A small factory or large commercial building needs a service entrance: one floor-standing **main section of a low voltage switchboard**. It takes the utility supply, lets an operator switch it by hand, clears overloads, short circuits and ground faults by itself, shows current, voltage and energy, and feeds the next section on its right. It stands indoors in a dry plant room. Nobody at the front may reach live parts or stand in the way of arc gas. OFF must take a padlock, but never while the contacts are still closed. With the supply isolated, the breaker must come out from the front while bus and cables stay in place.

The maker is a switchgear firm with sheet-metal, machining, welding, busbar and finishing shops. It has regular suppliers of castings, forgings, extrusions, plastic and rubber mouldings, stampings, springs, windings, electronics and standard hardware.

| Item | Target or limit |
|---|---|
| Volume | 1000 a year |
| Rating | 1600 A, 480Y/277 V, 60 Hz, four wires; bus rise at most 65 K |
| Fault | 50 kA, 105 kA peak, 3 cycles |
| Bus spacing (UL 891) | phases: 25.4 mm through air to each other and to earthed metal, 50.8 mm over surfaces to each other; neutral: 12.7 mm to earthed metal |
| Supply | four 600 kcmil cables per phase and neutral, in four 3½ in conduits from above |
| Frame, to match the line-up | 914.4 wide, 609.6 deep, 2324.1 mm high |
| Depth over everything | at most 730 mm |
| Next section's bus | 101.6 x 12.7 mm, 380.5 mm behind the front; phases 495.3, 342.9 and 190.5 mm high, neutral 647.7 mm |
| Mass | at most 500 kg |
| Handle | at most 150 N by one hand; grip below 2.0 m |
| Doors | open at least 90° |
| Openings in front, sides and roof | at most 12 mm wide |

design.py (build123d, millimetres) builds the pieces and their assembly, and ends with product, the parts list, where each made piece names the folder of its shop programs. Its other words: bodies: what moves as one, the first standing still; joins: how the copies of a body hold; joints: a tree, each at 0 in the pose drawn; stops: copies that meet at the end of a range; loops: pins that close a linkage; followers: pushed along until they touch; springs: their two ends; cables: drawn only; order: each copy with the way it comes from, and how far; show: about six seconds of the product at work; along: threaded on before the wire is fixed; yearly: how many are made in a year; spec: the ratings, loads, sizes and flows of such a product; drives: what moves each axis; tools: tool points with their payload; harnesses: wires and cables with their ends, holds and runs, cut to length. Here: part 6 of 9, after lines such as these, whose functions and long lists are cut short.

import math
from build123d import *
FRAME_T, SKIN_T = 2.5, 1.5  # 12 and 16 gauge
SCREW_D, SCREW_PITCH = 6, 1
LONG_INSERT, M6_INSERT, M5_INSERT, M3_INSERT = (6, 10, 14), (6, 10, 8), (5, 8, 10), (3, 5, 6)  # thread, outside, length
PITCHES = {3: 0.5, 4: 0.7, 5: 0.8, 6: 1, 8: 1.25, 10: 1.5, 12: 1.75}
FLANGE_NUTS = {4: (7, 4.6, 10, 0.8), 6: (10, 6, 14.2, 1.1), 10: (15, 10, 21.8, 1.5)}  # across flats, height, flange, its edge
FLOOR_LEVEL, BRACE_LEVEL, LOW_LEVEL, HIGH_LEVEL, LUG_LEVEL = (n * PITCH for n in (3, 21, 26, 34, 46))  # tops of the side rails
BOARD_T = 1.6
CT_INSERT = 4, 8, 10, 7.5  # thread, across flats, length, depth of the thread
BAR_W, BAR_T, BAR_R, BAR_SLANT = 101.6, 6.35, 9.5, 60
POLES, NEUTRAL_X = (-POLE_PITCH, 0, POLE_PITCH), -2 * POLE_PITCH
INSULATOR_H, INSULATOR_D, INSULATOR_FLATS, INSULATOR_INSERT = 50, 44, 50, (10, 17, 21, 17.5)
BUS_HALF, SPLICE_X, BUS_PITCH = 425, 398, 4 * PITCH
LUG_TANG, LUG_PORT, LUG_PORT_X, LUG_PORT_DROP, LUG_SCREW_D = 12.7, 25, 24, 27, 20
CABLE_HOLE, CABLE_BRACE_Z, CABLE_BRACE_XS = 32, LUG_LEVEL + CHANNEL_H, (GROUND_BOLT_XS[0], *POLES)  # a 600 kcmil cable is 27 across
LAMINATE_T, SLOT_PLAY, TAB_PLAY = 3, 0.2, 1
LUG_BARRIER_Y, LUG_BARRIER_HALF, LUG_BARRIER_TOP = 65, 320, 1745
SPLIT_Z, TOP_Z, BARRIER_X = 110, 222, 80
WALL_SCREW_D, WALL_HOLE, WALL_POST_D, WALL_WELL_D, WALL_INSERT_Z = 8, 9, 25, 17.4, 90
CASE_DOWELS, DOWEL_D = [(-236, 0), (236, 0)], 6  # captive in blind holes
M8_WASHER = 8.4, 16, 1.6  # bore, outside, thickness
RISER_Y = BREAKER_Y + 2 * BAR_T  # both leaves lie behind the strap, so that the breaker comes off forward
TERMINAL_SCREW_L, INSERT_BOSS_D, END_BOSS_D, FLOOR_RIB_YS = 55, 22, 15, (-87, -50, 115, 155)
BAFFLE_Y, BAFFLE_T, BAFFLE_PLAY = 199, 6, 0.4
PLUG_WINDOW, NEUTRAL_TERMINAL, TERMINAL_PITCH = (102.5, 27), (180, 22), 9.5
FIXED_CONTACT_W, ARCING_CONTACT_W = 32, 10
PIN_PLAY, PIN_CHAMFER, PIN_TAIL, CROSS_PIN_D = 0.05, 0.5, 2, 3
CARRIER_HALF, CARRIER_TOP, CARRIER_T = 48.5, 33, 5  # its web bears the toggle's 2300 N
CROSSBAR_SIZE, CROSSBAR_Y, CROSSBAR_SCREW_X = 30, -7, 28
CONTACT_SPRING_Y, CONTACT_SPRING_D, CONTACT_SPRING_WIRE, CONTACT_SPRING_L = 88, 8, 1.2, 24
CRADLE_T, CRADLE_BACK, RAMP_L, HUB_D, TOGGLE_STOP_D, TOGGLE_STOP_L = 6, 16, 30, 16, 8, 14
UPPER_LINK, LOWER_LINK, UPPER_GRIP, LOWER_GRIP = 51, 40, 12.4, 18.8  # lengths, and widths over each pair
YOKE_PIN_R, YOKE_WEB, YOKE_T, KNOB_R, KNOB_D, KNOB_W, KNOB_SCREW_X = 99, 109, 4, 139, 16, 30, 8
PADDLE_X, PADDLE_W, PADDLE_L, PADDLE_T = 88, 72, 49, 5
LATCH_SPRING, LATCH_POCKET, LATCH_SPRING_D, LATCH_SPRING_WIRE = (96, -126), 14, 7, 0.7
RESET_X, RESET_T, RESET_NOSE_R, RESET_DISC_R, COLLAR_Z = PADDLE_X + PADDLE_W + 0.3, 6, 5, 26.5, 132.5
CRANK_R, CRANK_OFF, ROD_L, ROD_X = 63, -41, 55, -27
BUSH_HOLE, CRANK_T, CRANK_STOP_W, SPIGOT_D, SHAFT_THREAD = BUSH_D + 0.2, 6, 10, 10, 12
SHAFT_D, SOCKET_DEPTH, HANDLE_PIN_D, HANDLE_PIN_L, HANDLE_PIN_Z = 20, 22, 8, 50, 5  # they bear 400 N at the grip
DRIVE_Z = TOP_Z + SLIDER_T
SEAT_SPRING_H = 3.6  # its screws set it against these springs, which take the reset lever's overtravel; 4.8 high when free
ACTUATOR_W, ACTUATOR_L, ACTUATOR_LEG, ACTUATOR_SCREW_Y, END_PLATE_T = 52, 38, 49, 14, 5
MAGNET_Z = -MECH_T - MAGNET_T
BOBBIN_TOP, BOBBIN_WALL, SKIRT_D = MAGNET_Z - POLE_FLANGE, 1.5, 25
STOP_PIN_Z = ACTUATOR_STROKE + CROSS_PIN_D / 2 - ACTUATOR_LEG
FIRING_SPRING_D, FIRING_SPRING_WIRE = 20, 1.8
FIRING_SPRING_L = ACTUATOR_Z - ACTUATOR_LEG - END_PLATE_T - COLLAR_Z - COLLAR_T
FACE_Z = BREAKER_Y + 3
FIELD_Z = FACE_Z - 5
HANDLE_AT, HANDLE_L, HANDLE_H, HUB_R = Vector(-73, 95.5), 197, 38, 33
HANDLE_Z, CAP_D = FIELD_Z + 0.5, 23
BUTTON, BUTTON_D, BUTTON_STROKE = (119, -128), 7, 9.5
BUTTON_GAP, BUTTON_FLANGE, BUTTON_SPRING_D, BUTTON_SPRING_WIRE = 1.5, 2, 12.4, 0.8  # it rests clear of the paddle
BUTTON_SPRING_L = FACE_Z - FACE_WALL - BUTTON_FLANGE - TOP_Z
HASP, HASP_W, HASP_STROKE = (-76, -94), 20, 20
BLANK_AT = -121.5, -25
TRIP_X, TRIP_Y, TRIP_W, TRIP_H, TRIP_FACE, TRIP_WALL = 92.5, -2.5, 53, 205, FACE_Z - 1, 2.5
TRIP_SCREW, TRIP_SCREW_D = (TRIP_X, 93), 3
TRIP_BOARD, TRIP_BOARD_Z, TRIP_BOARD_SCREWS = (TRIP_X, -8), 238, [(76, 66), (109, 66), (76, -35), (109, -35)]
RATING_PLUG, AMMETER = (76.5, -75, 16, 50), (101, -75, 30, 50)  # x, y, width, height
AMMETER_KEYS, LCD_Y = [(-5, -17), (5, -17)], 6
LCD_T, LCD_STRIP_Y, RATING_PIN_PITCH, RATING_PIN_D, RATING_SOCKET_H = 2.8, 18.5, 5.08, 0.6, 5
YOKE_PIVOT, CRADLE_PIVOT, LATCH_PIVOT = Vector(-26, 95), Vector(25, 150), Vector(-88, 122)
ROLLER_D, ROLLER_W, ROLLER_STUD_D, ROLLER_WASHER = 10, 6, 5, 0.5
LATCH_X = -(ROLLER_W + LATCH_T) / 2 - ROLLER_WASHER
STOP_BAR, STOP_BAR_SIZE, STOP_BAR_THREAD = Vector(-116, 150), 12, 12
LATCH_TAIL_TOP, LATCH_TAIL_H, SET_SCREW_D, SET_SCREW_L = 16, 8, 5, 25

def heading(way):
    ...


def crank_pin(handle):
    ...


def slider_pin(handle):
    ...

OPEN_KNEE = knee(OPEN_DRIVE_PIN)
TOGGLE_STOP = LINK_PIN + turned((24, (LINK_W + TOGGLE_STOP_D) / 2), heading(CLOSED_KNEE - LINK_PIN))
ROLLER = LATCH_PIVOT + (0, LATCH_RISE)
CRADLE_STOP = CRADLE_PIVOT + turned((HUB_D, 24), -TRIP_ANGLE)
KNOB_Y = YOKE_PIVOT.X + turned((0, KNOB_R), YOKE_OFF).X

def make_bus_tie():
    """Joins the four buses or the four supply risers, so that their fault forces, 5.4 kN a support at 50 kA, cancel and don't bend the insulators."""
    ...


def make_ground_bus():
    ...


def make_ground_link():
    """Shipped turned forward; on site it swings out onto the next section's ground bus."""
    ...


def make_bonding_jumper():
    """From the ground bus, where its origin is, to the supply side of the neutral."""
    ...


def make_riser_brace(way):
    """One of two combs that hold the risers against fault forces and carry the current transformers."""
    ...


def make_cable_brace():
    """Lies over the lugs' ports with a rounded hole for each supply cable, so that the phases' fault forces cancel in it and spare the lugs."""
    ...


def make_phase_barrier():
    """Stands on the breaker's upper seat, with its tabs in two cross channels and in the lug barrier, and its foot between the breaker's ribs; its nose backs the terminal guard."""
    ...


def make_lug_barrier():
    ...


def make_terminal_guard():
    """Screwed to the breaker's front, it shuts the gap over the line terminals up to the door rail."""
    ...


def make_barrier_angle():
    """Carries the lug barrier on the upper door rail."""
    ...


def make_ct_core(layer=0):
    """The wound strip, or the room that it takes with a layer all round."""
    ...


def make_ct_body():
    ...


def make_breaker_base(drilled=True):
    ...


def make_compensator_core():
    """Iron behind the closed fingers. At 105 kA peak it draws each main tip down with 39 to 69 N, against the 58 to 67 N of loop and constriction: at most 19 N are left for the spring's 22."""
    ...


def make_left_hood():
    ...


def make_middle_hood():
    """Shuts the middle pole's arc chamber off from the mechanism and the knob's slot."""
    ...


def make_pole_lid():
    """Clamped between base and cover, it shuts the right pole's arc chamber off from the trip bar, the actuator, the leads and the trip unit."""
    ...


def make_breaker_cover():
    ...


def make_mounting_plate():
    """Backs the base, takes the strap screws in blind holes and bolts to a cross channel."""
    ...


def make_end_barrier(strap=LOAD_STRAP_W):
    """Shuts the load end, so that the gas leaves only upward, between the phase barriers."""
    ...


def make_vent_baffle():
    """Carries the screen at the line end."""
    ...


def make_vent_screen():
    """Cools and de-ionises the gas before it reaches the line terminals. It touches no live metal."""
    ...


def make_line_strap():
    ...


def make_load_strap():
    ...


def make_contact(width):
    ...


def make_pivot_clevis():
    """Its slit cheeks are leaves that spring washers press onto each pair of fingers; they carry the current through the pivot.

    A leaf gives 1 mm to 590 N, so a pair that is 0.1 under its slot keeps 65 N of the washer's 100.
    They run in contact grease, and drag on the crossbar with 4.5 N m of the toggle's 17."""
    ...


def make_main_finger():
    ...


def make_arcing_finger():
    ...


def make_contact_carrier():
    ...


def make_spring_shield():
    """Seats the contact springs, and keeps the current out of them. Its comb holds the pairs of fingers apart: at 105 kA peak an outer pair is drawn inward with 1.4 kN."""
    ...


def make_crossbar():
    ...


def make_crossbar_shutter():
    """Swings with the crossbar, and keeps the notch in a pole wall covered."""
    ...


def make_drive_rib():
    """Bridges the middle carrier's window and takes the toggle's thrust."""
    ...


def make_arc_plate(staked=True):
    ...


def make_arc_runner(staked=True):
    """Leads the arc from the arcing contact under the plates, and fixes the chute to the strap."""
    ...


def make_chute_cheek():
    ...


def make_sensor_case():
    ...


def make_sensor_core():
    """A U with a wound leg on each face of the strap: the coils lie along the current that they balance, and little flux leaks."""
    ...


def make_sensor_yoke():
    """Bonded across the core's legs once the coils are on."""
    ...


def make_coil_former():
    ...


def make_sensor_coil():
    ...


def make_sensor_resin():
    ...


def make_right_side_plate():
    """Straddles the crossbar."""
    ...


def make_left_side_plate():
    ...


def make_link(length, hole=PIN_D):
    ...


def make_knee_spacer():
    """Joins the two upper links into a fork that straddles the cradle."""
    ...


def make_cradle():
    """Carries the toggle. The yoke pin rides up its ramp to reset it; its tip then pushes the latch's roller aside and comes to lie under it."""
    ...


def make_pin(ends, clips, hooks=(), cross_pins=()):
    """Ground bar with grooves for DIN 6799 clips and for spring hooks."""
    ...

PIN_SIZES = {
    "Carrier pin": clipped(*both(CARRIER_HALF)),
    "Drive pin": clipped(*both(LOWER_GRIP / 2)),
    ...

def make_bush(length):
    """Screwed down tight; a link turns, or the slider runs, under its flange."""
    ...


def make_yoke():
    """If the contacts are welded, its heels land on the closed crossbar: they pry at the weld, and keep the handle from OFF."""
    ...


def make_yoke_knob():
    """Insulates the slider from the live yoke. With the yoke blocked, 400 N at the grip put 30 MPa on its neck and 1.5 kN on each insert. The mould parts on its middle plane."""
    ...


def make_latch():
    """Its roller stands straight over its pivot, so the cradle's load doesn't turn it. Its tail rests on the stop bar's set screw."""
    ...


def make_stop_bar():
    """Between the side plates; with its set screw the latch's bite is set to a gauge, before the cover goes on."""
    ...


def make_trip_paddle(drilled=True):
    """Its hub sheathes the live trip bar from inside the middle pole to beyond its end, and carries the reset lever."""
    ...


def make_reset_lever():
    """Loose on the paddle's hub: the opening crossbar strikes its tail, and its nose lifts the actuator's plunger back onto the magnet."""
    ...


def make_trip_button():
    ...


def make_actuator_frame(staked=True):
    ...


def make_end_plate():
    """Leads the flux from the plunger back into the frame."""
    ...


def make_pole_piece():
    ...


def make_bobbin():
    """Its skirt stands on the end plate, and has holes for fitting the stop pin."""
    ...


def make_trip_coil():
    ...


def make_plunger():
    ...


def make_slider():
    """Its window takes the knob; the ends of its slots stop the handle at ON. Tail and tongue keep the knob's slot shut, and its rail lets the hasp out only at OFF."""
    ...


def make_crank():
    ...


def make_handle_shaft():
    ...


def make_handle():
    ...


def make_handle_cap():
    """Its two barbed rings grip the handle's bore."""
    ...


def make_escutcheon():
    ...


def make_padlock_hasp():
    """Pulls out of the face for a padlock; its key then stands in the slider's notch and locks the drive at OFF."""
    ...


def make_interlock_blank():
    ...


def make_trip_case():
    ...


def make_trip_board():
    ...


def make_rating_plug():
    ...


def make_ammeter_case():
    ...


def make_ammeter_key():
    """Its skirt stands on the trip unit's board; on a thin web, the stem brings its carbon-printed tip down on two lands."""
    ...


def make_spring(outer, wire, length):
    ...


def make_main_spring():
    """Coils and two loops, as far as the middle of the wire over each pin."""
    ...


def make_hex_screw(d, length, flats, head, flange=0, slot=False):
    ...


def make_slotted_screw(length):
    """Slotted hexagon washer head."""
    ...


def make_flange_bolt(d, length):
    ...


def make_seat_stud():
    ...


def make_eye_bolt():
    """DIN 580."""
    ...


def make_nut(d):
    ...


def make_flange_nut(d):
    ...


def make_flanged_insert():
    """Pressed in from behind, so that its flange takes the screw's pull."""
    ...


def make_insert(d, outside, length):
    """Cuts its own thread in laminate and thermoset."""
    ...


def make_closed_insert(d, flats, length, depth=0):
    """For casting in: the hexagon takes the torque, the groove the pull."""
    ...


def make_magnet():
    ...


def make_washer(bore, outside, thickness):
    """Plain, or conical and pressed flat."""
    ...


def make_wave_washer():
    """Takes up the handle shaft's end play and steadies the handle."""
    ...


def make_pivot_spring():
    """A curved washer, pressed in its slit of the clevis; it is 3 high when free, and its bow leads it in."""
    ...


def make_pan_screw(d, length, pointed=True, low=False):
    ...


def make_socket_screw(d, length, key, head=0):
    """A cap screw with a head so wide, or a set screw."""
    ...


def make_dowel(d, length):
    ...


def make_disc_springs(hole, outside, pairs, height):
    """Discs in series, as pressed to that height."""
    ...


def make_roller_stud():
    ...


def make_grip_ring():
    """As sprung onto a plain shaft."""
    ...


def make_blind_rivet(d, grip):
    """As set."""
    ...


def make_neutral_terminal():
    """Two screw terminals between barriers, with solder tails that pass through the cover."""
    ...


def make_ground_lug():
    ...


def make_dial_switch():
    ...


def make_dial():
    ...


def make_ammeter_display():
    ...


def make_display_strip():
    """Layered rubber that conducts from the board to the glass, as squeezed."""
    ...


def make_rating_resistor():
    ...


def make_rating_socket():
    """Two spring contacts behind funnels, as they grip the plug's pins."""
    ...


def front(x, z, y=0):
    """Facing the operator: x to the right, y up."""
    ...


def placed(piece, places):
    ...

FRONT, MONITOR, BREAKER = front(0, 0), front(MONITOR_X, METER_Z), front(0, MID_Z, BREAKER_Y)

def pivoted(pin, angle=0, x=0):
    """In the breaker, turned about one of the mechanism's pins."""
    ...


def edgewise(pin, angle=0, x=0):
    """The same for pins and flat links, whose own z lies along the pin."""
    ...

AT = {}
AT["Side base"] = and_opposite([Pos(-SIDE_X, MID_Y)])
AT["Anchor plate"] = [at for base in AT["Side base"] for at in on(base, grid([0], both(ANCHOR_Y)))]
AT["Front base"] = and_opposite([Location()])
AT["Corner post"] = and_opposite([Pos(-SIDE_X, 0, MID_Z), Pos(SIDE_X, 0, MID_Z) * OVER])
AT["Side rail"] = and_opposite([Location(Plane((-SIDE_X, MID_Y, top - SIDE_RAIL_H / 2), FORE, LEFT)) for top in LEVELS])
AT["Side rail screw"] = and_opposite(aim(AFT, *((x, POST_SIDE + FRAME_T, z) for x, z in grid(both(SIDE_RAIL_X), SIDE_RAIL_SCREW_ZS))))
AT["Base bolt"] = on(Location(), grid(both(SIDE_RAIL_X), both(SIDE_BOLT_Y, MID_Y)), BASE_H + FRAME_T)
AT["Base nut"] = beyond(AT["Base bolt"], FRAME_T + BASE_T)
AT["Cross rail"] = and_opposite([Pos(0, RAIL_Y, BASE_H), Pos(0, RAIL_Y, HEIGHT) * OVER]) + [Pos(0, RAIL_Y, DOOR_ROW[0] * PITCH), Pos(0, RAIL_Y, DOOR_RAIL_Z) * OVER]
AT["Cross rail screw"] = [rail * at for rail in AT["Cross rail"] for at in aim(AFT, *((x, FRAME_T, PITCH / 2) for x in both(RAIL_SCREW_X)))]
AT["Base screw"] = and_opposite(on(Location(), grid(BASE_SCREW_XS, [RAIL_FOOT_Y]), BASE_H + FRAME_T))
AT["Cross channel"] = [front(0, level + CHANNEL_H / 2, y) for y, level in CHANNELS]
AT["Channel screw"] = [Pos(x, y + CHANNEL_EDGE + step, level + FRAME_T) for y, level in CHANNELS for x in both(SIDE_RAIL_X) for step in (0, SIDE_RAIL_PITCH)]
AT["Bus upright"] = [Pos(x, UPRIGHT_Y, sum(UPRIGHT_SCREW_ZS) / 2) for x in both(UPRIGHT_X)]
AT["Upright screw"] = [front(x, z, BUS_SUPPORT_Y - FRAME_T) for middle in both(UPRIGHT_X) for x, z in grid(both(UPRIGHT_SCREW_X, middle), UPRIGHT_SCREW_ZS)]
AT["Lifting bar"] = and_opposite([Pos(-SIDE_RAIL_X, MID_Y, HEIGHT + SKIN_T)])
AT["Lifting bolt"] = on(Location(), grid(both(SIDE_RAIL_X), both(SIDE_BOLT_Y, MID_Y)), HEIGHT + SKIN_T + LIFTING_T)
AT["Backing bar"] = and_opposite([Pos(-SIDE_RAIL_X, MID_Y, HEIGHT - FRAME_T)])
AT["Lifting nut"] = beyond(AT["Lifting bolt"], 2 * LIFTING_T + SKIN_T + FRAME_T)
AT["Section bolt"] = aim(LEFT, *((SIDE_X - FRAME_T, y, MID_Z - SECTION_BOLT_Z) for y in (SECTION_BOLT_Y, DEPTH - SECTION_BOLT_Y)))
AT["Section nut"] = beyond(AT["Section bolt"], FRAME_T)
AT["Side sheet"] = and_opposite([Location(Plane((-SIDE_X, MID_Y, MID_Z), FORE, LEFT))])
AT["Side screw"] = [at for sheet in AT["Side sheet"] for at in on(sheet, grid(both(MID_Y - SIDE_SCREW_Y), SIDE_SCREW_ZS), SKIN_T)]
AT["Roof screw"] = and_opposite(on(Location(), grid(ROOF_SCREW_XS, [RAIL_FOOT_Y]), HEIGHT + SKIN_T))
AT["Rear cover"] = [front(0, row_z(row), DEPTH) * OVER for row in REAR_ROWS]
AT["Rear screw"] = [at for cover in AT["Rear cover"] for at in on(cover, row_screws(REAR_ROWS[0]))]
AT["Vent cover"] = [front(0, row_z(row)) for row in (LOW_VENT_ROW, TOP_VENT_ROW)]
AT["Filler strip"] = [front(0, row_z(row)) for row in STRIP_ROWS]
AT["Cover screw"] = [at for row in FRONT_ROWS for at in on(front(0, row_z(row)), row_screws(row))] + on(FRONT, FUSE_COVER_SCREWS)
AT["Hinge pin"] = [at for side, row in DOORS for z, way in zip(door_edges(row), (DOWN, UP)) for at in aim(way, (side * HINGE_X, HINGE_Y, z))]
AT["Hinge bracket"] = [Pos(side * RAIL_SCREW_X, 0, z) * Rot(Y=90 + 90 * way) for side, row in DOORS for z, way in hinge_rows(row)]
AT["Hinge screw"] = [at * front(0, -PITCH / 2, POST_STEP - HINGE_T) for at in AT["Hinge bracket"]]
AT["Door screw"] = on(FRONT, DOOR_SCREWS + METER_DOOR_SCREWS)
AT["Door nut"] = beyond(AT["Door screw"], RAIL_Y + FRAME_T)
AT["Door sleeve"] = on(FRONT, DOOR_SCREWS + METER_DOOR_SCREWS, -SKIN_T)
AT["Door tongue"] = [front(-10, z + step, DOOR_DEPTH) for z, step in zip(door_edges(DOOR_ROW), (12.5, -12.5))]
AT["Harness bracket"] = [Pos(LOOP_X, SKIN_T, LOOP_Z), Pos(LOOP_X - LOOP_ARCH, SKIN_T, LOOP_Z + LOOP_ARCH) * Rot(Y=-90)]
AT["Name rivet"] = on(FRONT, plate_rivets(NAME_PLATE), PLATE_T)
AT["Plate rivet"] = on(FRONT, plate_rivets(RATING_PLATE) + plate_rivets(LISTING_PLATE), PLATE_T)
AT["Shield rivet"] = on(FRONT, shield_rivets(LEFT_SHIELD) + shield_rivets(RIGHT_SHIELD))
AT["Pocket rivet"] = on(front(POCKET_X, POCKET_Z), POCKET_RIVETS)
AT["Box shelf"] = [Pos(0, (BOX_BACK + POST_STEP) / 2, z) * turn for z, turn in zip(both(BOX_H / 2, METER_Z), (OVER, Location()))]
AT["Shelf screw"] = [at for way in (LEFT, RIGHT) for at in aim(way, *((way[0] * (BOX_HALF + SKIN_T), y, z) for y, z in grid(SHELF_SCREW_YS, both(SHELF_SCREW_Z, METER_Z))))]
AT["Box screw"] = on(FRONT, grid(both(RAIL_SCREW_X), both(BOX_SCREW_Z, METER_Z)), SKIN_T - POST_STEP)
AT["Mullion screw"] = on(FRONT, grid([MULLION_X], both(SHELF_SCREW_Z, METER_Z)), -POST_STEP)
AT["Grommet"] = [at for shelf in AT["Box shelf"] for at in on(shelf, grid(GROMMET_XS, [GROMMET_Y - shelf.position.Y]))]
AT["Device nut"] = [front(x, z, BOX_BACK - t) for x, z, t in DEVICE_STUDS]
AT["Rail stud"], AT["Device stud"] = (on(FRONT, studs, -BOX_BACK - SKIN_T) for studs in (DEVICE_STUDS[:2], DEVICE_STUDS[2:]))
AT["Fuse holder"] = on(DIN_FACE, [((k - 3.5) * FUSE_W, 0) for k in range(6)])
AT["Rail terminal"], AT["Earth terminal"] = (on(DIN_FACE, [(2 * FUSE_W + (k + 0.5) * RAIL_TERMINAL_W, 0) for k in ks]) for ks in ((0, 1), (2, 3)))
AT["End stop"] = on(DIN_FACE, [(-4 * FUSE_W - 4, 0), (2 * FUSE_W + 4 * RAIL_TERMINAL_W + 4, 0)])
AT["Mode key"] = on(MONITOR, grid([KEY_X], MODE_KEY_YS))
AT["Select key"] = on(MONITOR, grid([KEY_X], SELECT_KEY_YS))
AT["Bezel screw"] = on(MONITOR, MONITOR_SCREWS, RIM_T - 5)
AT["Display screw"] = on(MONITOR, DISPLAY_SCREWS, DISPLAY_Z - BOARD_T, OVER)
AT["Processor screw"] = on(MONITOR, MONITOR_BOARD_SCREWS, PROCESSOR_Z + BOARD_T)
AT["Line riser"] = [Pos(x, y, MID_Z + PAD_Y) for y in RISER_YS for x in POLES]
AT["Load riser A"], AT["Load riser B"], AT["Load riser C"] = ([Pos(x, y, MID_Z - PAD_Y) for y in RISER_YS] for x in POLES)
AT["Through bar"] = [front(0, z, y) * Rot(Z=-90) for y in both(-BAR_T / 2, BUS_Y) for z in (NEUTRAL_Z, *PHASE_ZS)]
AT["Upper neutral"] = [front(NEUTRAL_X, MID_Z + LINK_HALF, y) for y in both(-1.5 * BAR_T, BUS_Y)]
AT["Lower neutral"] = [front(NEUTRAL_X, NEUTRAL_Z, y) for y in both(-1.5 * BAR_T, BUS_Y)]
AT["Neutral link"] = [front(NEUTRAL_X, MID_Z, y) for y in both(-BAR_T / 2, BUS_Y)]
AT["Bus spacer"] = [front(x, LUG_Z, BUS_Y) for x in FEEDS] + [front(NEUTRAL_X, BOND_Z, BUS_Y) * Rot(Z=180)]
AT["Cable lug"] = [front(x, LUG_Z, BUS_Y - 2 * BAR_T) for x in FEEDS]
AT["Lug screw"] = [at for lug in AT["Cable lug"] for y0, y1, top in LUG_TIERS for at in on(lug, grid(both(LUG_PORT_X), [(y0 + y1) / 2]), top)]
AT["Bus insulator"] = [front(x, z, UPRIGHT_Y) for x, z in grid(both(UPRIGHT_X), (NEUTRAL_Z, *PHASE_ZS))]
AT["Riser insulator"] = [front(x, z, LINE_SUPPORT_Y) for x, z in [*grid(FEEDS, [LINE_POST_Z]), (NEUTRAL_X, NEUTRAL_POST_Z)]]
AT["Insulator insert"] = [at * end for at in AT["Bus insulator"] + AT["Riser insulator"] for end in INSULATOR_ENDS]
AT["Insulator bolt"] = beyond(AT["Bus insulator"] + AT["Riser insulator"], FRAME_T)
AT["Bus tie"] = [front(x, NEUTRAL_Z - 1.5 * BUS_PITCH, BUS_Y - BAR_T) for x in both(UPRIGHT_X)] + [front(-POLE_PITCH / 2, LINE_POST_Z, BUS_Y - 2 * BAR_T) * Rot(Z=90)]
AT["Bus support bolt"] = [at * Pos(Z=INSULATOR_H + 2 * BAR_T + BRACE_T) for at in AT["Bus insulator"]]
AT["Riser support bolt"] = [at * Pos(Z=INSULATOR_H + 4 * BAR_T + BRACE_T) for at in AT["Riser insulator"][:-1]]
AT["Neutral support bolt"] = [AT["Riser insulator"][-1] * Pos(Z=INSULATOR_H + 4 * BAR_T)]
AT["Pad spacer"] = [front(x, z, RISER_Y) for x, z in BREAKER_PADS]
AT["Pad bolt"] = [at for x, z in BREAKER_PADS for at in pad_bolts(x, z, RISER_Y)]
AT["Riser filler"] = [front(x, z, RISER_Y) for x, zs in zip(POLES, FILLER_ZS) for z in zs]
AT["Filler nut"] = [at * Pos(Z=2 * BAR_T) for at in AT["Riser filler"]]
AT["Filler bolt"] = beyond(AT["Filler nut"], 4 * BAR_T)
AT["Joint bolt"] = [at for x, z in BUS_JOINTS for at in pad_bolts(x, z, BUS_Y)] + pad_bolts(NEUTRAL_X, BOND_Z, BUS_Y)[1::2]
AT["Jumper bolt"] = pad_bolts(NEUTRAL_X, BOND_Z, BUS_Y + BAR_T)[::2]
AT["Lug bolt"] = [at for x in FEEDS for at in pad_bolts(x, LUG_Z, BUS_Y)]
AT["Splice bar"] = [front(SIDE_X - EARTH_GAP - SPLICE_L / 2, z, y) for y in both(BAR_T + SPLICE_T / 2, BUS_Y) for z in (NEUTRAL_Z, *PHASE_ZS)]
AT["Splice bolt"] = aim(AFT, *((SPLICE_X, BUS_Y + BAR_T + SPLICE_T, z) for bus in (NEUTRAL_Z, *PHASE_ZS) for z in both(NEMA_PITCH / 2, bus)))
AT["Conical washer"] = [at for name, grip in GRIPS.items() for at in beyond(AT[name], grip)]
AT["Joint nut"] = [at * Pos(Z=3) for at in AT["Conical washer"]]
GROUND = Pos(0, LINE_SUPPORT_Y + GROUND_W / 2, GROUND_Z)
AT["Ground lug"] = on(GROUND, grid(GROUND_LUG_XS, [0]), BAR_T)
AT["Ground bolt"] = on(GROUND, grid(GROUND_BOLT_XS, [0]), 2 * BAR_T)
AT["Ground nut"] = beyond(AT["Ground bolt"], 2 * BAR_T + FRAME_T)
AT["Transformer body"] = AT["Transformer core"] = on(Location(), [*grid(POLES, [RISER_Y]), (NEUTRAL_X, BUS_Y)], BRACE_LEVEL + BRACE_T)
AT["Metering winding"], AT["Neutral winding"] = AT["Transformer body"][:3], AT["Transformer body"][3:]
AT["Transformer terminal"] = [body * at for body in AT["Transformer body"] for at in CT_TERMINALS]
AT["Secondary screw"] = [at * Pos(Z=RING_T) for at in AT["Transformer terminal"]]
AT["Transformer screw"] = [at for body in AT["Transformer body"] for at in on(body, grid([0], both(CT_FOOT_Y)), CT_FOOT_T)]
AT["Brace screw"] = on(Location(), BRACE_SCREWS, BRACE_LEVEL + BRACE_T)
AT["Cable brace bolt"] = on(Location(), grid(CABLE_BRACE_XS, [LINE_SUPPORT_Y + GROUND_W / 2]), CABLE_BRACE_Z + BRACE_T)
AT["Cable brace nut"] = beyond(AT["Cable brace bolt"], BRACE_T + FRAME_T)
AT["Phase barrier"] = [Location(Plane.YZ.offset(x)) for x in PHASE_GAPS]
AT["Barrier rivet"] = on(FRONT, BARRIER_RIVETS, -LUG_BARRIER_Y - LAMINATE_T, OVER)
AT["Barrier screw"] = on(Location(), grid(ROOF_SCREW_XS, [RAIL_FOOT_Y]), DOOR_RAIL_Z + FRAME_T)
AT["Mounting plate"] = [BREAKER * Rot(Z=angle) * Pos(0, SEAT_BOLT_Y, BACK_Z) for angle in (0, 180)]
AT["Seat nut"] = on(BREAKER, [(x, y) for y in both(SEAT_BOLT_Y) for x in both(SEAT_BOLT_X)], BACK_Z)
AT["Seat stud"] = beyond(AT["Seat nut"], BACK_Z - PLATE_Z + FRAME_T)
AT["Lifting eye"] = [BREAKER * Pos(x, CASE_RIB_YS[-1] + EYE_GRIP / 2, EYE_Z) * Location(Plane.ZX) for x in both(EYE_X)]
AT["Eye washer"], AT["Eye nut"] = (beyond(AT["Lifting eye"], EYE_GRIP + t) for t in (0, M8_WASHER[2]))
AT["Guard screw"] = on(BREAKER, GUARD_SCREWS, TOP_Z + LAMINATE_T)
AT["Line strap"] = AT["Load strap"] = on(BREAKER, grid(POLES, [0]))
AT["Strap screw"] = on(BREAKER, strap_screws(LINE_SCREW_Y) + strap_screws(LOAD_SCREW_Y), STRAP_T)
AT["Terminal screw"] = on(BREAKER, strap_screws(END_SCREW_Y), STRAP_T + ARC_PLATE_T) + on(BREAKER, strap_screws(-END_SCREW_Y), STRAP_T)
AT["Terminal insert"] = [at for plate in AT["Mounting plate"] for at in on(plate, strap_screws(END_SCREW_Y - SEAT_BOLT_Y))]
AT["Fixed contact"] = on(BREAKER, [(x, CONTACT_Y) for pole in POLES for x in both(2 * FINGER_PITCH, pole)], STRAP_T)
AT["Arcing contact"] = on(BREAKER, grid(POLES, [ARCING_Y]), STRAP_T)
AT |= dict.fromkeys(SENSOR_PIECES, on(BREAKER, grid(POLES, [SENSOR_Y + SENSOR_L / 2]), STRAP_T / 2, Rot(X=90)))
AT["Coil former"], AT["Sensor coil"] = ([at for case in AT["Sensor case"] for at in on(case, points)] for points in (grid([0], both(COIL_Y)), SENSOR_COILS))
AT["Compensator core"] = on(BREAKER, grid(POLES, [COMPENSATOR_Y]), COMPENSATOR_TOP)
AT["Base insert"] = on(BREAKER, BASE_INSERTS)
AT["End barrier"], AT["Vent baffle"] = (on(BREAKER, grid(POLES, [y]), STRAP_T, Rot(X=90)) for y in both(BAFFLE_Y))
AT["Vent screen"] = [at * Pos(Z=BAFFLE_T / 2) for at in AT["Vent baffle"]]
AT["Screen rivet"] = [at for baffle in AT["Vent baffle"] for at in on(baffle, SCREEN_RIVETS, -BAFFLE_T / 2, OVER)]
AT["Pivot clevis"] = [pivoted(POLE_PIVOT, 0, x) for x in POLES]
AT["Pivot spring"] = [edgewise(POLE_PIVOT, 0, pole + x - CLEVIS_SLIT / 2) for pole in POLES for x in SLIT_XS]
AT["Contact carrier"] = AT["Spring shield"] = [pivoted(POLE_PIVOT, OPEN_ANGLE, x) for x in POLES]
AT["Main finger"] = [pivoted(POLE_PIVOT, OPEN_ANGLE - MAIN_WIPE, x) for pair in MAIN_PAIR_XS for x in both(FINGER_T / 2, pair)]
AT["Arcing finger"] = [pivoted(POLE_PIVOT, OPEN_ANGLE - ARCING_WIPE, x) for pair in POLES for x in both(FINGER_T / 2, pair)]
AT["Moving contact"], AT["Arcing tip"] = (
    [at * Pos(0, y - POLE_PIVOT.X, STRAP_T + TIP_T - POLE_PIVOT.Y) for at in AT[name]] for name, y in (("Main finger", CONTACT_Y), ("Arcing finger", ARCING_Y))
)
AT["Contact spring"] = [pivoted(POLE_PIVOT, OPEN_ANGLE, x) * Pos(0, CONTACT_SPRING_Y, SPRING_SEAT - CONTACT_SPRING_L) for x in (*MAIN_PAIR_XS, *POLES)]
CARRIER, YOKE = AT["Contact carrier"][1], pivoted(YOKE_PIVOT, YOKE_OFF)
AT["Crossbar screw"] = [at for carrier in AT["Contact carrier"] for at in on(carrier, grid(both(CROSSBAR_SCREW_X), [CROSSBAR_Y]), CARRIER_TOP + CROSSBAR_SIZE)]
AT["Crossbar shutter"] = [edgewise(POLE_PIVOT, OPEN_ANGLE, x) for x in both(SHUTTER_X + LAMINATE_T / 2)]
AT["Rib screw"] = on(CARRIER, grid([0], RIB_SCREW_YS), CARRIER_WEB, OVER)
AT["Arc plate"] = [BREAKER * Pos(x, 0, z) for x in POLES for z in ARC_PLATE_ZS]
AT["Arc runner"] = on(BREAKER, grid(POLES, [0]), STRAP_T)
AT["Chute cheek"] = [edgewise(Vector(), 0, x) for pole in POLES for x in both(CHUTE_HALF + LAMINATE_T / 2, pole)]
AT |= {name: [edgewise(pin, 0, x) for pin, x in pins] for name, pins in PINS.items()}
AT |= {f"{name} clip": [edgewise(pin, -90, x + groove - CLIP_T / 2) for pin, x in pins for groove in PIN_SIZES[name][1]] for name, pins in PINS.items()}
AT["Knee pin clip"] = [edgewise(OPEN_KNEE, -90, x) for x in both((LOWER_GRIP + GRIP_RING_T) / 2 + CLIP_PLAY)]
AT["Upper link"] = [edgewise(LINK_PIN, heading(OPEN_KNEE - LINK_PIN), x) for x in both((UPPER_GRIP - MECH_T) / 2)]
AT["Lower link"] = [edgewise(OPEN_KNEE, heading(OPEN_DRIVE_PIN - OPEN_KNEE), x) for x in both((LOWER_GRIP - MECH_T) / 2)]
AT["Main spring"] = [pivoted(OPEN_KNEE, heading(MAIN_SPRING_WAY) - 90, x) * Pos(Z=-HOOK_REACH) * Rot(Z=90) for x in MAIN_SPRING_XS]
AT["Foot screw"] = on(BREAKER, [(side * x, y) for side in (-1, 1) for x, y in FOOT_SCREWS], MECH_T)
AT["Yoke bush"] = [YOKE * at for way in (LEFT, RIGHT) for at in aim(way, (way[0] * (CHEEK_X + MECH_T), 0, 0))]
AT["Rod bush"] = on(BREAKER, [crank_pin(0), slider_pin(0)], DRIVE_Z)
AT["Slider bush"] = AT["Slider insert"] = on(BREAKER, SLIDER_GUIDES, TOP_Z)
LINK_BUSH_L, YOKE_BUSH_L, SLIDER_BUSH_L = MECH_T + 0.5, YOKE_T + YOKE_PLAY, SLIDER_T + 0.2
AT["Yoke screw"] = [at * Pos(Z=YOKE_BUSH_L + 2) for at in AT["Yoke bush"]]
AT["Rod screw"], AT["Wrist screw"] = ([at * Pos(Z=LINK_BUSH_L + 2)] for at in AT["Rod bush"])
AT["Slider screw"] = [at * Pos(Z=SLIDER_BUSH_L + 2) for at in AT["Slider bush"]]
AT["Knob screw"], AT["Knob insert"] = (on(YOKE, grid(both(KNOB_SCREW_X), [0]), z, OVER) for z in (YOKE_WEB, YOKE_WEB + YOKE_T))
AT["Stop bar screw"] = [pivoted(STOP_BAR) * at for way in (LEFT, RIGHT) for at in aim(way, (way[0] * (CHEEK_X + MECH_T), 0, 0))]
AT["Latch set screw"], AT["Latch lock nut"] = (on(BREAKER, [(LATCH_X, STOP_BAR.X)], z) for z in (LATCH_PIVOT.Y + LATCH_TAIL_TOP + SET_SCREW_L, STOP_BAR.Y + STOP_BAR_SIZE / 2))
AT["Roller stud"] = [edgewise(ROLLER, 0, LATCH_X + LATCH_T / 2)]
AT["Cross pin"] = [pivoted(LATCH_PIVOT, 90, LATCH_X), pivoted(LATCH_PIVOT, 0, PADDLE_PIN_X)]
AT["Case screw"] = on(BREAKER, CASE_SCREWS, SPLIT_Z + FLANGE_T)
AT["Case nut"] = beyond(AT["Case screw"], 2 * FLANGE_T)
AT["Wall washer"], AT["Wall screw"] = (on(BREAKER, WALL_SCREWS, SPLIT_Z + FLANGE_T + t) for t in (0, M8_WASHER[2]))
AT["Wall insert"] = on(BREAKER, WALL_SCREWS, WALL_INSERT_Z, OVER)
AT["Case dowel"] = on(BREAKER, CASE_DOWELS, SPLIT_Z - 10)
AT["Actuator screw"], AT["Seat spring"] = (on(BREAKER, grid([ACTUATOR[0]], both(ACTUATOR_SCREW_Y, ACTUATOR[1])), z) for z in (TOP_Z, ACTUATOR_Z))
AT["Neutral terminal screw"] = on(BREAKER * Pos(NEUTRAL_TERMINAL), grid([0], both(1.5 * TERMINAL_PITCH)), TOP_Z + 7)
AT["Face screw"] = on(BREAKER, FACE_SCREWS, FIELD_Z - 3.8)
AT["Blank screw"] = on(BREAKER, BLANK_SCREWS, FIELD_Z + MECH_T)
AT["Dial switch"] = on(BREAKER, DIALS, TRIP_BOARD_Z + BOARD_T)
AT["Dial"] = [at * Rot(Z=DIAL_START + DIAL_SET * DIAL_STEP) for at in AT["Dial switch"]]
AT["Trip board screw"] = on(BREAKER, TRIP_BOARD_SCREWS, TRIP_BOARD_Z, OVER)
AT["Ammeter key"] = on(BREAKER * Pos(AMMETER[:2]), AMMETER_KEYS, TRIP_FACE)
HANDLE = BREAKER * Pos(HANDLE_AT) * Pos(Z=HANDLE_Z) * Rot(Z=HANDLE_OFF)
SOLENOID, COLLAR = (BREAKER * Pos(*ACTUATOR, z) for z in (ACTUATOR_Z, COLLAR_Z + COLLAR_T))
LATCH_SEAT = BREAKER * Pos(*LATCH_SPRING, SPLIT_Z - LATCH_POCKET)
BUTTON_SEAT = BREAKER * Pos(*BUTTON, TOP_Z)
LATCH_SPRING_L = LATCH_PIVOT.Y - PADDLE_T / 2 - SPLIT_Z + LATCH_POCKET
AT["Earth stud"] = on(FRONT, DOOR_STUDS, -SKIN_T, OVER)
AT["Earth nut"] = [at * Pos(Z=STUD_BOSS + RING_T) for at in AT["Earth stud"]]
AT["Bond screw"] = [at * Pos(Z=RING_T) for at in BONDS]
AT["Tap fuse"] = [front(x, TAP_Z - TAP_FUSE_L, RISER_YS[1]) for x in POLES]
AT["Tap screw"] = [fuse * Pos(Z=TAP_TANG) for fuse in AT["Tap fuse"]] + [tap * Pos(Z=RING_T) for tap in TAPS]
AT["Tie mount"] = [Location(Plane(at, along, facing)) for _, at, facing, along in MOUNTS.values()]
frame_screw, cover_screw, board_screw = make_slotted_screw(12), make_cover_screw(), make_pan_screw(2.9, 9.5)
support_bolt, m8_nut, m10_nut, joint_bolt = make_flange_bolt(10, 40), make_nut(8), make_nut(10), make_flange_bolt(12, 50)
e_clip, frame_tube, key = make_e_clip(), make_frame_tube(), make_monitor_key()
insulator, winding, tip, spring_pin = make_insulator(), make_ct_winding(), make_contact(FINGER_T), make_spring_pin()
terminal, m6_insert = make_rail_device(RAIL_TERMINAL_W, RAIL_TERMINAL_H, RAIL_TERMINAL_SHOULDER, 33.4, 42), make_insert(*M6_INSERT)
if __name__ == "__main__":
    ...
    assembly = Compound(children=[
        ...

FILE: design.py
        *placed(make_socket_screw(LUG_SCREW_D, 20, 10), AT["Lug screw"]),  # Lug screw
        *placed(insulator, AT["Bus insulator"]),  # Bus insulator
        *placed(insulator, AT["Riser insulator"]),  # Riser insulator
        *placed(make_closed_insert(*INSULATOR_INSERT), AT["Insulator insert"]),  # Insulator insert
        *placed(make_flange_bolt(10, 16), AT["Insulator bolt"]),  # Insulator bolt
        *placed(make_bus_tie(), AT["Bus tie"]),  # Bus tie
        *placed(support_bolt, AT["Bus support bolt"]),  # Bus support bolt
        *placed(make_flange_bolt(10, 50), AT["Riser support bolt"]),  # Riser support bolt
        *placed(support_bolt, AT["Neutral support bolt"]),  # Neutral support bolt
        *placed(make_flange_bolt(12, 45), AT["Joint bolt"]),  # Joint bolt
        *placed(joint_bolt, AT["Jumper bolt"]),  # Jumper bolt
        *placed(joint_bolt, AT["Splice bolt"]),  # Splice bolt
        *placed(make_flange_bolt(12, 55), AT["Lug bolt"]),  # Lug bolt
        *placed(make_washer(13, 29, 3), AT["Conical washer"]),  # Conical washer
        *placed(make_nut(12), AT["Joint nut"]),  # Joint nut
        GROUND * make_ground_bus(),  # Ground bus-1
        GROUND * Pos(SPLICE_X, 0, BAR_T) * make_ground_link(),  # Ground link-1
        GROUND * Pos(NEUTRAL_X, 0, BAR_T) * make_bonding_jumper(),  # Bonding jumper-1
        *placed(make_ground_lug(), AT["Ground lug"]),  # Ground lug
        *placed(make_flange_bolt(10, 30), AT["Ground bolt"]),  # Ground bolt
        *placed(make_flange_nut(10), AT["Ground nut"]),  # Ground nut
        Pos(0, RISER_Y, BRACE_LEVEL) * make_riser_brace(-1),  # Front brace-1
        Pos(0, RISER_Y, BRACE_LEVEL) * make_riser_brace(1),  # Rear brace-1
        *placed(make_slotted_screw(20), AT["Brace screw"]),  # Brace screw
        Pos(Z=CABLE_BRACE_Z) * make_cable_brace(),  # Cable brace-1
        *placed(make_flange_bolt(10, 30), AT["Cable brace bolt"]),  # Cable brace bolt
        *placed(make_flange_nut(10), AT["Cable brace nut"]),  # Cable brace nut
        *placed(make_ct_core(), AT["Transformer core"]),  # Transformer core
        *placed(winding, AT["Metering winding"]),  # Metering winding
        *placed(winding, AT["Neutral winding"]),  # Neutral winding
        *placed(make_closed_insert(*CT_INSERT), AT["Transformer terminal"]),  # Transformer terminal
        *placed(make_ct_body(), AT["Transformer body"]),  # Transformer body
        *placed(make_pan_screw(4, 6, False), AT["Secondary screw"]),  # Secondary screw
        *placed(make_pan_screw(4.2, 19), AT["Transformer screw"]),  # Transformer screw
        *placed(make_phase_barrier(), AT["Phase barrier"]),  # Phase barrier
        front(0, 0, LUG_BARRIER_Y) * make_lug_barrier(),  # Lug barrier-1
        Location() * make_barrier_angle(),  # Barrier angle-1
        *placed(make_blind_rivet(4.8, LAMINATE_T + FRAME_T), AT["Barrier rivet"]),  # Barrier rivet
        *placed(frame_screw, AT["Barrier screw"]),  # Barrier screw
        BREAKER * Pos(Z=TOP_Z) * make_terminal_guard(),  # Terminal guard-1
        *placed(make_pan_screw(4.2, 13), AT["Guard screw"]),  # Guard screw
        BREAKER * make_breaker_base(),  # Breaker base-1
        *placed(make_insert(*LONG_INSERT), AT["Base insert"]),  # Base insert
        *placed(make_flanged_insert(), AT["Wall insert"]),  # Wall insert
        *placed(make_compensator_core(), AT["Compensator core"]),  # Compensator core
        BREAKER * make_left_hood(),  # Left hood-1
        BREAKER * make_middle_hood(),  # Middle hood-1
        BREAKER * make_pole_lid(),  # Pole lid-1
        BREAKER * make_breaker_cover(),  # Breaker cover-1
        *placed(make_slotted_screw(35), AT["Case screw"]),  # Case screw
        *placed(make_flange_nut(SCREW_D), AT["Case nut"]),  # Case nut
        *placed(make_washer(*M8_WASHER), AT["Wall washer"]),  # Wall washer
        *placed(make_socket_screw(WALL_SCREW_D, 35, 6, 13), AT["Wall screw"]),  # Wall screw
        *placed(make_dowel(DOWEL_D, 16), AT["Case dowel"]),  # Case dowel
        *placed(make_mounting_plate(), AT["Mounting plate"]),  # Mounting plate
        *placed(make_seat_stud(), AT["Seat stud"]),  # Seat stud
        *placed(m10_nut, AT["Seat nut"]),  # Seat nut
        *placed(make_eye_bolt(), AT["Lifting eye"]),  # Lifting eye
        *placed(make_washer(*M8_WASHER), AT["Eye washer"]),  # Eye washer
        *placed(m8_nut, AT["Eye nut"]),  # Eye nut
        *placed(make_vent_baffle(), AT["Vent baffle"]),  # Vent baffle
        *placed(make_vent_screen(), AT["Vent screen"]),  # Vent screen
        *placed(make_blind_rivet(3.2, BAFFLE_T + SKIN_T), AT["Screen rivet"]),  # Screen rivet
        *placed(make_end_barrier(), AT["End barrier"]),  # End barrier
        *placed(make_line_strap(), AT["Line strap"]),  # Line strap
        *placed(make_load_strap(), AT["Load strap"]),  # Load strap
        *placed(make_slotted_screw(25), AT["Strap screw"]),  # Strap screw
        *placed(make_slotted_screw(TERMINAL_SCREW_L), AT["Terminal screw"]),  # Terminal screw
        *placed(m6_insert, AT["Terminal insert"]),  # Terminal insert
        *placed(make_contact(FIXED_CONTACT_W), AT["Fixed contact"]),  # Fixed contact
        *placed(make_contact(ARCING_CONTACT_W), AT["Arcing contact"]),  # Arcing contact
        *placed(tip, AT["Moving contact"]),  # Moving contact
        *placed(tip, AT["Arcing tip"]),  # Arcing tip
        *placed(make_sensor_case(), AT["Sensor case"]),  # Sensor case
        *placed(make_sensor_core(), AT["Sensor core"]),  # Sensor core
        *placed(make_sensor_yoke(), AT["Sensor yoke"]),  # Sensor yoke
        *placed(make_coil_former(), AT["Coil former"]),  # Coil former
        *placed(make_sensor_coil(), AT["Sensor coil"]),  # Sensor coil
        *placed(make_sensor_resin(), AT["Sensor resin"]),  # Sensor resin
        *placed(make_pivot_clevis(), AT["Pivot clevis"]),  # Pivot clevis
        *placed(make_pivot_spring(), AT["Pivot spring"]),  # Pivot spring
        *placed(make_contact_carrier(), AT["Contact carrier"]),  # Contact carrier
        *placed(make_spring_shield(), AT["Spring shield"]),  # Spring shield
        *placed(make_main_finger(), AT["Main finger"]),  # Main finger
        *placed(make_arcing_finger(), AT["Arcing finger"]),  # Arcing finger
        *placed(make_spring(CONTACT_SPRING_D, CONTACT_SPRING_WIRE, CONTACT_SPRING_L), AT["Contact spring"]),  # Contact spring
        CARRIER * Pos(0, CROSSBAR_Y, CARRIER_TOP) * make_crossbar(),  # Crossbar-1
        *placed(make_crossbar_shutter(), AT["Crossbar shutter"]),  # Crossbar shutter
        *placed(make_slotted_screw(35), AT["Crossbar screw"]),  # Crossbar screw
        CARRIER * make_drive_rib(),  # Drive rib-1
        *placed(make_socket_screw(6, 12, 5, 10), AT["Rib screw"]),  # Rib screw
        *placed(make_arc_plate(), AT["Arc plate"]),  # Arc plate
        *placed(make_arc_runner(), AT["Arc runner"]),  # Arc runner
        *placed(make_chute_cheek(), AT["Chute cheek"]),  # Chute cheek
        BREAKER * make_left_side_plate(),  # Left side plate-1
        BREAKER * make_right_side_plate(),  # Right side plate-1
        *placed(make_slotted_screw(16), AT["Foot screw"]),  # Foot screw
        edgewise(CRADLE_PIVOT) * make_cradle(),  # Cradle-1
        edgewise(CRADLE_PIVOT) * frame_tube,  # Cradle hub-1
        edgewise(CRADLE_STOP) * frame_tube,  # Cradle stop-1
        edgewise(TOGGLE_STOP, 0, -TOGGLE_STOP_L / 2) * make_dowel(TOGGLE_STOP_D, TOGGLE_STOP_L),  # Toggle stop-1
        *placed(make_link(UPPER_LINK), AT["Upper link"]),  # Upper link
        *placed(make_link(LOWER_LINK), AT["Lower link"]),  # Lower link
        edgewise(OPEN_KNEE) * make_knee_spacer(),  # Knee spacer-1
        *placed(make_pin(*PIN_SIZES["Knee pin"]), AT["Knee pin"]),  # Knee pin
        pivoted(OPEN_KNEE, 90) * spring_pin,  # Knee cross pin-1
        *placed(make_grip_ring(), AT["Knee pin clip"]),  # Knee pin clip
        *placed(make_pin(*PIN_SIZES["Carrier pin"]), AT["Carrier pin"]),  # Carrier pin
        *placed(e_clip, AT["Carrier pin clip"]),  # Carrier pin clip
        *placed(make_pin(*PIN_SIZES["Drive pin"]), AT["Drive pin"]),  # Drive pin
        *placed(e_clip, AT["Drive pin clip"]),  # Drive pin clip
        *placed(make_pin(*PIN_SIZES["Link pin"]), AT["Link pin"]),  # Link pin
        *placed(e_clip, AT["Link pin clip"]),  # Link pin clip
        *placed(make_pin(*PIN_SIZES["Yoke pin"]), AT["Yoke pin"]),  # Yoke pin
        *placed(e_clip, AT["Yoke pin clip"]),  # Yoke pin clip
        *placed(make_pin(*PIN_SIZES["Frame pin"]), AT["Frame pin"]),  # Frame pin
        *placed(e_clip, AT["Frame pin clip"]),  # Frame pin clip
        *placed(make_main_spring(), AT["Main spring"]),  # Main spring
        YOKE * make_yoke(),  # Yoke-1
        *placed(make_bush(YOKE_BUSH_L), AT["Yoke bush"]),  # Yoke bush
        *placed(make_hex_screw(SCREW_D, 10, 10, 4), AT["Yoke screw"]),  # Yoke screw
        YOKE * Pos(Z=YOKE_WEB + YOKE_T) * make_yoke_knob(),  # Yoke knob-1
        *placed(make_insert(*M5_INSERT), AT["Knob insert"]),  # Knob insert
        *placed(make_pan_screw(5, 12, False, low=True), AT["Knob screw"]),  # Knob screw
        edgewise(LATCH_PIVOT, 0, LATCH_X) * make_latch(),  # Latch-1
        pivoted(STOP_BAR) * make_stop_bar(),  # Stop bar-1

        *placed(make_socket_screw(6, 12, 5, 10), AT["Stop bar screw"]),  # Stop bar screw
        *placed(make_socket_screw(SET_SCREW_D, SET_SCREW_L, 2.5), AT["Latch set screw"]),  # Latch set screw
        *placed(make_nut(SET_SCREW_D), AT["Latch lock nut"]),  # Latch lock nut
        *placed(make_roller_stud(), AT["Roller stud"]),  # Roller stud
        edgewise(ROLLER, 0, PIN_PLAY - ROLLER_W / 2) * make_washer(ROLLER_STUD_D + PIN_PLAY, ROLLER_D, ROLLER_W - 2 * PIN_PLAY),  # Latch roller-1
        *placed(make_pin(*PIN_SIZES["Trip bar"]), AT["Trip bar"]),  # Trip bar
        *placed(e_clip, AT["Trip bar clip"]),  # Trip bar clip
        pivoted(LATCH_PIVOT, 0, PADDLE_X) * make_trip_paddle(),  # Trip paddle-1
        edgewise(LATCH_PIVOT, 0, RESET_X) * make_reset_lever(),  # Reset lever-1
        *placed(spring_pin, AT["Cross pin"]),  # Cross pin
        LATCH_SEAT * make_spring(LATCH_SPRING_D, LATCH_SPRING_WIRE, LATCH_SPRING_L),  # Latch spring-1
        BREAKER * Pos(*BUTTON, FACE_Z) * make_trip_button(),  # Trip button-1
        BUTTON_SEAT * make_spring(BUTTON_SPRING_D, BUTTON_SPRING_WIRE, BUTTON_SPRING_L),  # Button spring-1
        SOLENOID * make_actuator_frame(),  # Actuator frame-1
        SOLENOID * Pos(Z=MAGNET_Z) * make_magnet(),  # Holding magnet-1
        SOLENOID * Pos(Z=MAGNET_Z) * make_pole_piece(),  # Pole piece-1
        SOLENOID * Pos(Z=BOBBIN_TOP) * make_bobbin(),  # Bobbin-1
        SOLENOID * Pos(Z=BOBBIN_TOP - BOBBIN_WALL) * make_trip_coil(),  # Trip coil-1
        SOLENOID * Pos(Z=-ACTUATOR_LEG) * make_end_plate(),  # End plate-1
        SOLENOID * make_plunger(),  # Plunger-1
        SOLENOID * Pos(Z=STOP_PIN_Z) * Rot(X=90) * spring_pin,  # Stop pin-1
        COLLAR * make_spring(FIRING_SPRING_D, FIRING_SPRING_WIRE, FIRING_SPRING_L),  # Firing spring-1
        *placed(make_disc_springs(4.2, 12, 3, SEAT_SPRING_H), AT["Seat spring"]),  # Seat spring
        *placed(make_pan_screw(4, 16, False), AT["Actuator screw"]),  # Actuator screw
        BREAKER * Pos(*NEUTRAL_TERMINAL, TOP_Z) * make_neutral_terminal(),  # Neutral terminal-1
        *placed(make_pan_screw(4.2, 19), AT["Neutral terminal screw"]),  # Neutral terminal screw
        BREAKER * Pos(0, KNOB_Y, TOP_Z) * make_slider(),  # Slider-1
        *placed(make_bush(SLIDER_BUSH_L), AT["Slider bush"]),  # Slider bush
        *placed(make_slotted_screw(22), AT["Slider screw"]),  # Slider screw
        *placed(m6_insert, AT["Slider insert"]),  # Slider insert
        BREAKER * Pos(crank_pin(0)) * Pos(Z=DRIVE_Z + LINK_BUSH_L / 2) * Rot(Z=heading(slider_pin(0) - crank_pin(0))) * make_link(ROD_L, BUSH_HOLE),  # Drive rod-1
        *placed(make_bush(LINK_BUSH_L), AT["Rod bush"]),  # Rod bush
        *placed(frame_screw, AT["Rod screw"]),  # Rod screw
        *placed(make_slotted_screw(16), AT["Wrist screw"]),  # Wrist screw
        BREAKER * Pos(HANDLE_AT) * Pos(Z=DRIVE_Z) * Rot(Z=CRANK_OFF) * make_crank(),  # Crank-1
        HANDLE * Pos(Z=TOP_Z - HANDLE_Z) * make_handle_shaft(),  # Handle shaft-1
        HANDLE * Pos(Z=DRIVE_Z - HANDLE_Z) * make_wave_washer(),  # Wave washer-1
        HANDLE * Pos(-HANDLE_PIN_L / 2, 0, HANDLE_PIN_Z) * Rot(Y=90) * make_dowel(HANDLE_PIN_D, HANDLE_PIN_L),  # Handle pin-1
        HANDLE * make_handle(),  # Handle-1
        HANDLE * Pos(Z=SOCKET_DEPTH + 4) * make_washer(6.4, 12, 1.6),  # Handle washer-1
        HANDLE * Pos(Z=SOCKET_DEPTH + 5.6) * make_socket_screw(6, 16, 5, 10),  # Handle screw-1
        HANDLE * Pos(Z=HANDLE_H) * make_handle_cap(),  # Handle cap-1
        BREAKER * make_escutcheon(),  # Escutcheon-1
        *placed(make_pan_screw(4.2, 38), AT["Face screw"]),  # Face screw
        BREAKER * Pos(*HASP, TOP_Z) * make_padlock_hasp(),  # Padlock hasp-1
        BREAKER * Pos(*BLANK_AT, FIELD_Z) * make_interlock_blank(),  # Interlock blank-1
        *placed(make_pan_screw(4.2, 13), AT["Blank screw"]),  # Blank screw
        BREAKER * make_trip_case(),  # Trip case-1
        BREAKER * Pos(*TRIP_SCREW, TOP_Z) * make_insert(*M3_INSERT),  # Trip case insert-1
        BREAKER * Pos(*TRIP_SCREW, TRIP_FACE) * make_socket_screw(TRIP_SCREW_D, 40, 2.5, 5.5),  # Trip case screw-1
        BREAKER * Pos(*TRIP_BOARD, TRIP_BOARD_Z) * make_trip_board(),  # Trip board-1
        *placed(board_screw, AT["Trip board screw"]),  # Trip board screw
        *placed(make_dial_switch(), AT["Dial switch"]),  # Dial switch
        *placed(make_dial(), AT["Dial"]),  # Dial
        BREAKER * Pos(*RATING_PLUG[:2], TRIP_FACE) * make_rating_plug(),  # Rating plug-1
        BREAKER * Pos(*AMMETER[:2], TRIP_FACE) * make_ammeter_case(),  # Ammeter case-1
        BREAKER * Pos(AMMETER[0], AMMETER[1] + LCD_Y, TRIP_FACE + 1) * make_ammeter_display(),  # Ammeter display-1
        BREAKER * Pos(AMMETER[0], AMMETER[1] + LCD_STRIP_Y, TRIP_BOARD_Z + BOARD_T) * make_display_strip(),  # Display strip-1
        BREAKER * Pos(*RATING_PLUG[:2], TRIP_FACE + 1) * make_rating_resistor(),  # Rating resistor-1
        BREAKER * Pos(*RATING_PLUG[:2], TRIP_BOARD_Z + BOARD_T) * make_rating_socket(),  # Rating socket-1
        *placed(make_ammeter_key(), AT["Ammeter key"]),  # Ammeter key
    ])


# The product


def copies(*names):
    return [f"{name}-{k + 1}" for name in names for k in range(len(AT.get(name, [name])))]


def made(material, finish, *names, **more):
    return {name: {"folder": name.lower().replace(" ", "_"), "material": material, "finish": finish, **more} for name in names}


def bought(what, *names, **more):
    return {name: {"bought": what, **more} for name in names}


def thread(male, d, pitch, start, end):
    return {"male": male, "d": d, "pitch": pitch, "from": start, "to": end}


def slotted_screws(length, *names, earthing=False):
    what = f"machine screw M6 x {length}, slotted hex washer head" + ", serrated to cut through the paint" * earthing
    threads = [thread(True, SCREW_D, SCREW_PITCH, (0, 0, 0), (0, 0, -length))]
    return bought(what, *names, material="steel", finish="zinc steel", threads=threads)


def flange_nuts(kind, d, *names):
    threads = [thread(False, d, PITCHES[d], (0, 0, 0), (0, 0, FLANGE_NUTS[d][1]))]
    return bought(f"{kind} flange nut M{d}, class 8, zinc plated", *names, material="steel", finish="zinc steel", threads=threads)


def flange_bolts(d, length, *names):
    threads = [thread(True, d, PITCHES[d], (0, 0, -2), (0, 0, -length))]
    return bought(f"hex flange bolt M{d} x {length}, class 8.8, zinc plated, DIN 6921", *names, material="steel, class 8.8", finish="zinc steel", threads=threads)


def closed_inserts(size, *names):
    d, flats, length, depth = size
    threads = [thread(False, d, PITCHES[d], (0, 0, 0), (0, 0, -depth))]
    return bought(f"closed threaded insert M{d} for casting in, hexagon {flats} x {length}", *names, material="brass", finish="brass", threads=threads)


def tapping_inserts(size, *names):
    d, outside, length = size
    threads = [thread(male, across, pitch, (0, 0, 0), (0, 0, -length)) for male, across, pitch in ((False, d, PITCHES[d]), (True, outside, -PITCHES[outside]))]
    return bought(f"self-tapping threaded insert M{d}, {outside} x {length}, for thermosets", *names, material="steel", finish="zinc steel", threads=threads)


def locked_screws(kind, d, length, *names):
    threads = [thread(True, d, PITCHES[d], (0, 0, 0), (0, 0, -length))]
    return bought(f"{kind} screw M{d} x {length}, class 8.8, with a locking patch", *names, material="steel, class 8.8", finish="zinc steel", threads=threads)


def point(place, z=0):
    return tuple((place * Pos(Z=z)).position)


def joint(name, kind, parent, place, axis, **more):
    return {"name": name, "type": kind, "on": parent, "moves": name, "at": point(place), "axis": axis, **more}


def spring(copy, place, length, foot, head):
    return {"copy": copy, "from": [foot, point(place)], "to": [head, point(place, length)]}


def put(what, *moves):
    """A step of the order: a piece's copies or a list of copies, then ways and lengths from their place outward."""
    what = what if isinstance(what, list) else [what] if what.startswith("@") or what[-1].isdigit() else copies(what)
    if len(moves) > 2:
        return {"put": what, "path": [[length * c for c in way] for way, length in zip(moves[::2], moves[1::2])]}
    return {"put": what, **dict(zip(("from", "travel"), moves))}


def in_place(what, how):
    return {**put(what), "in_place": how}
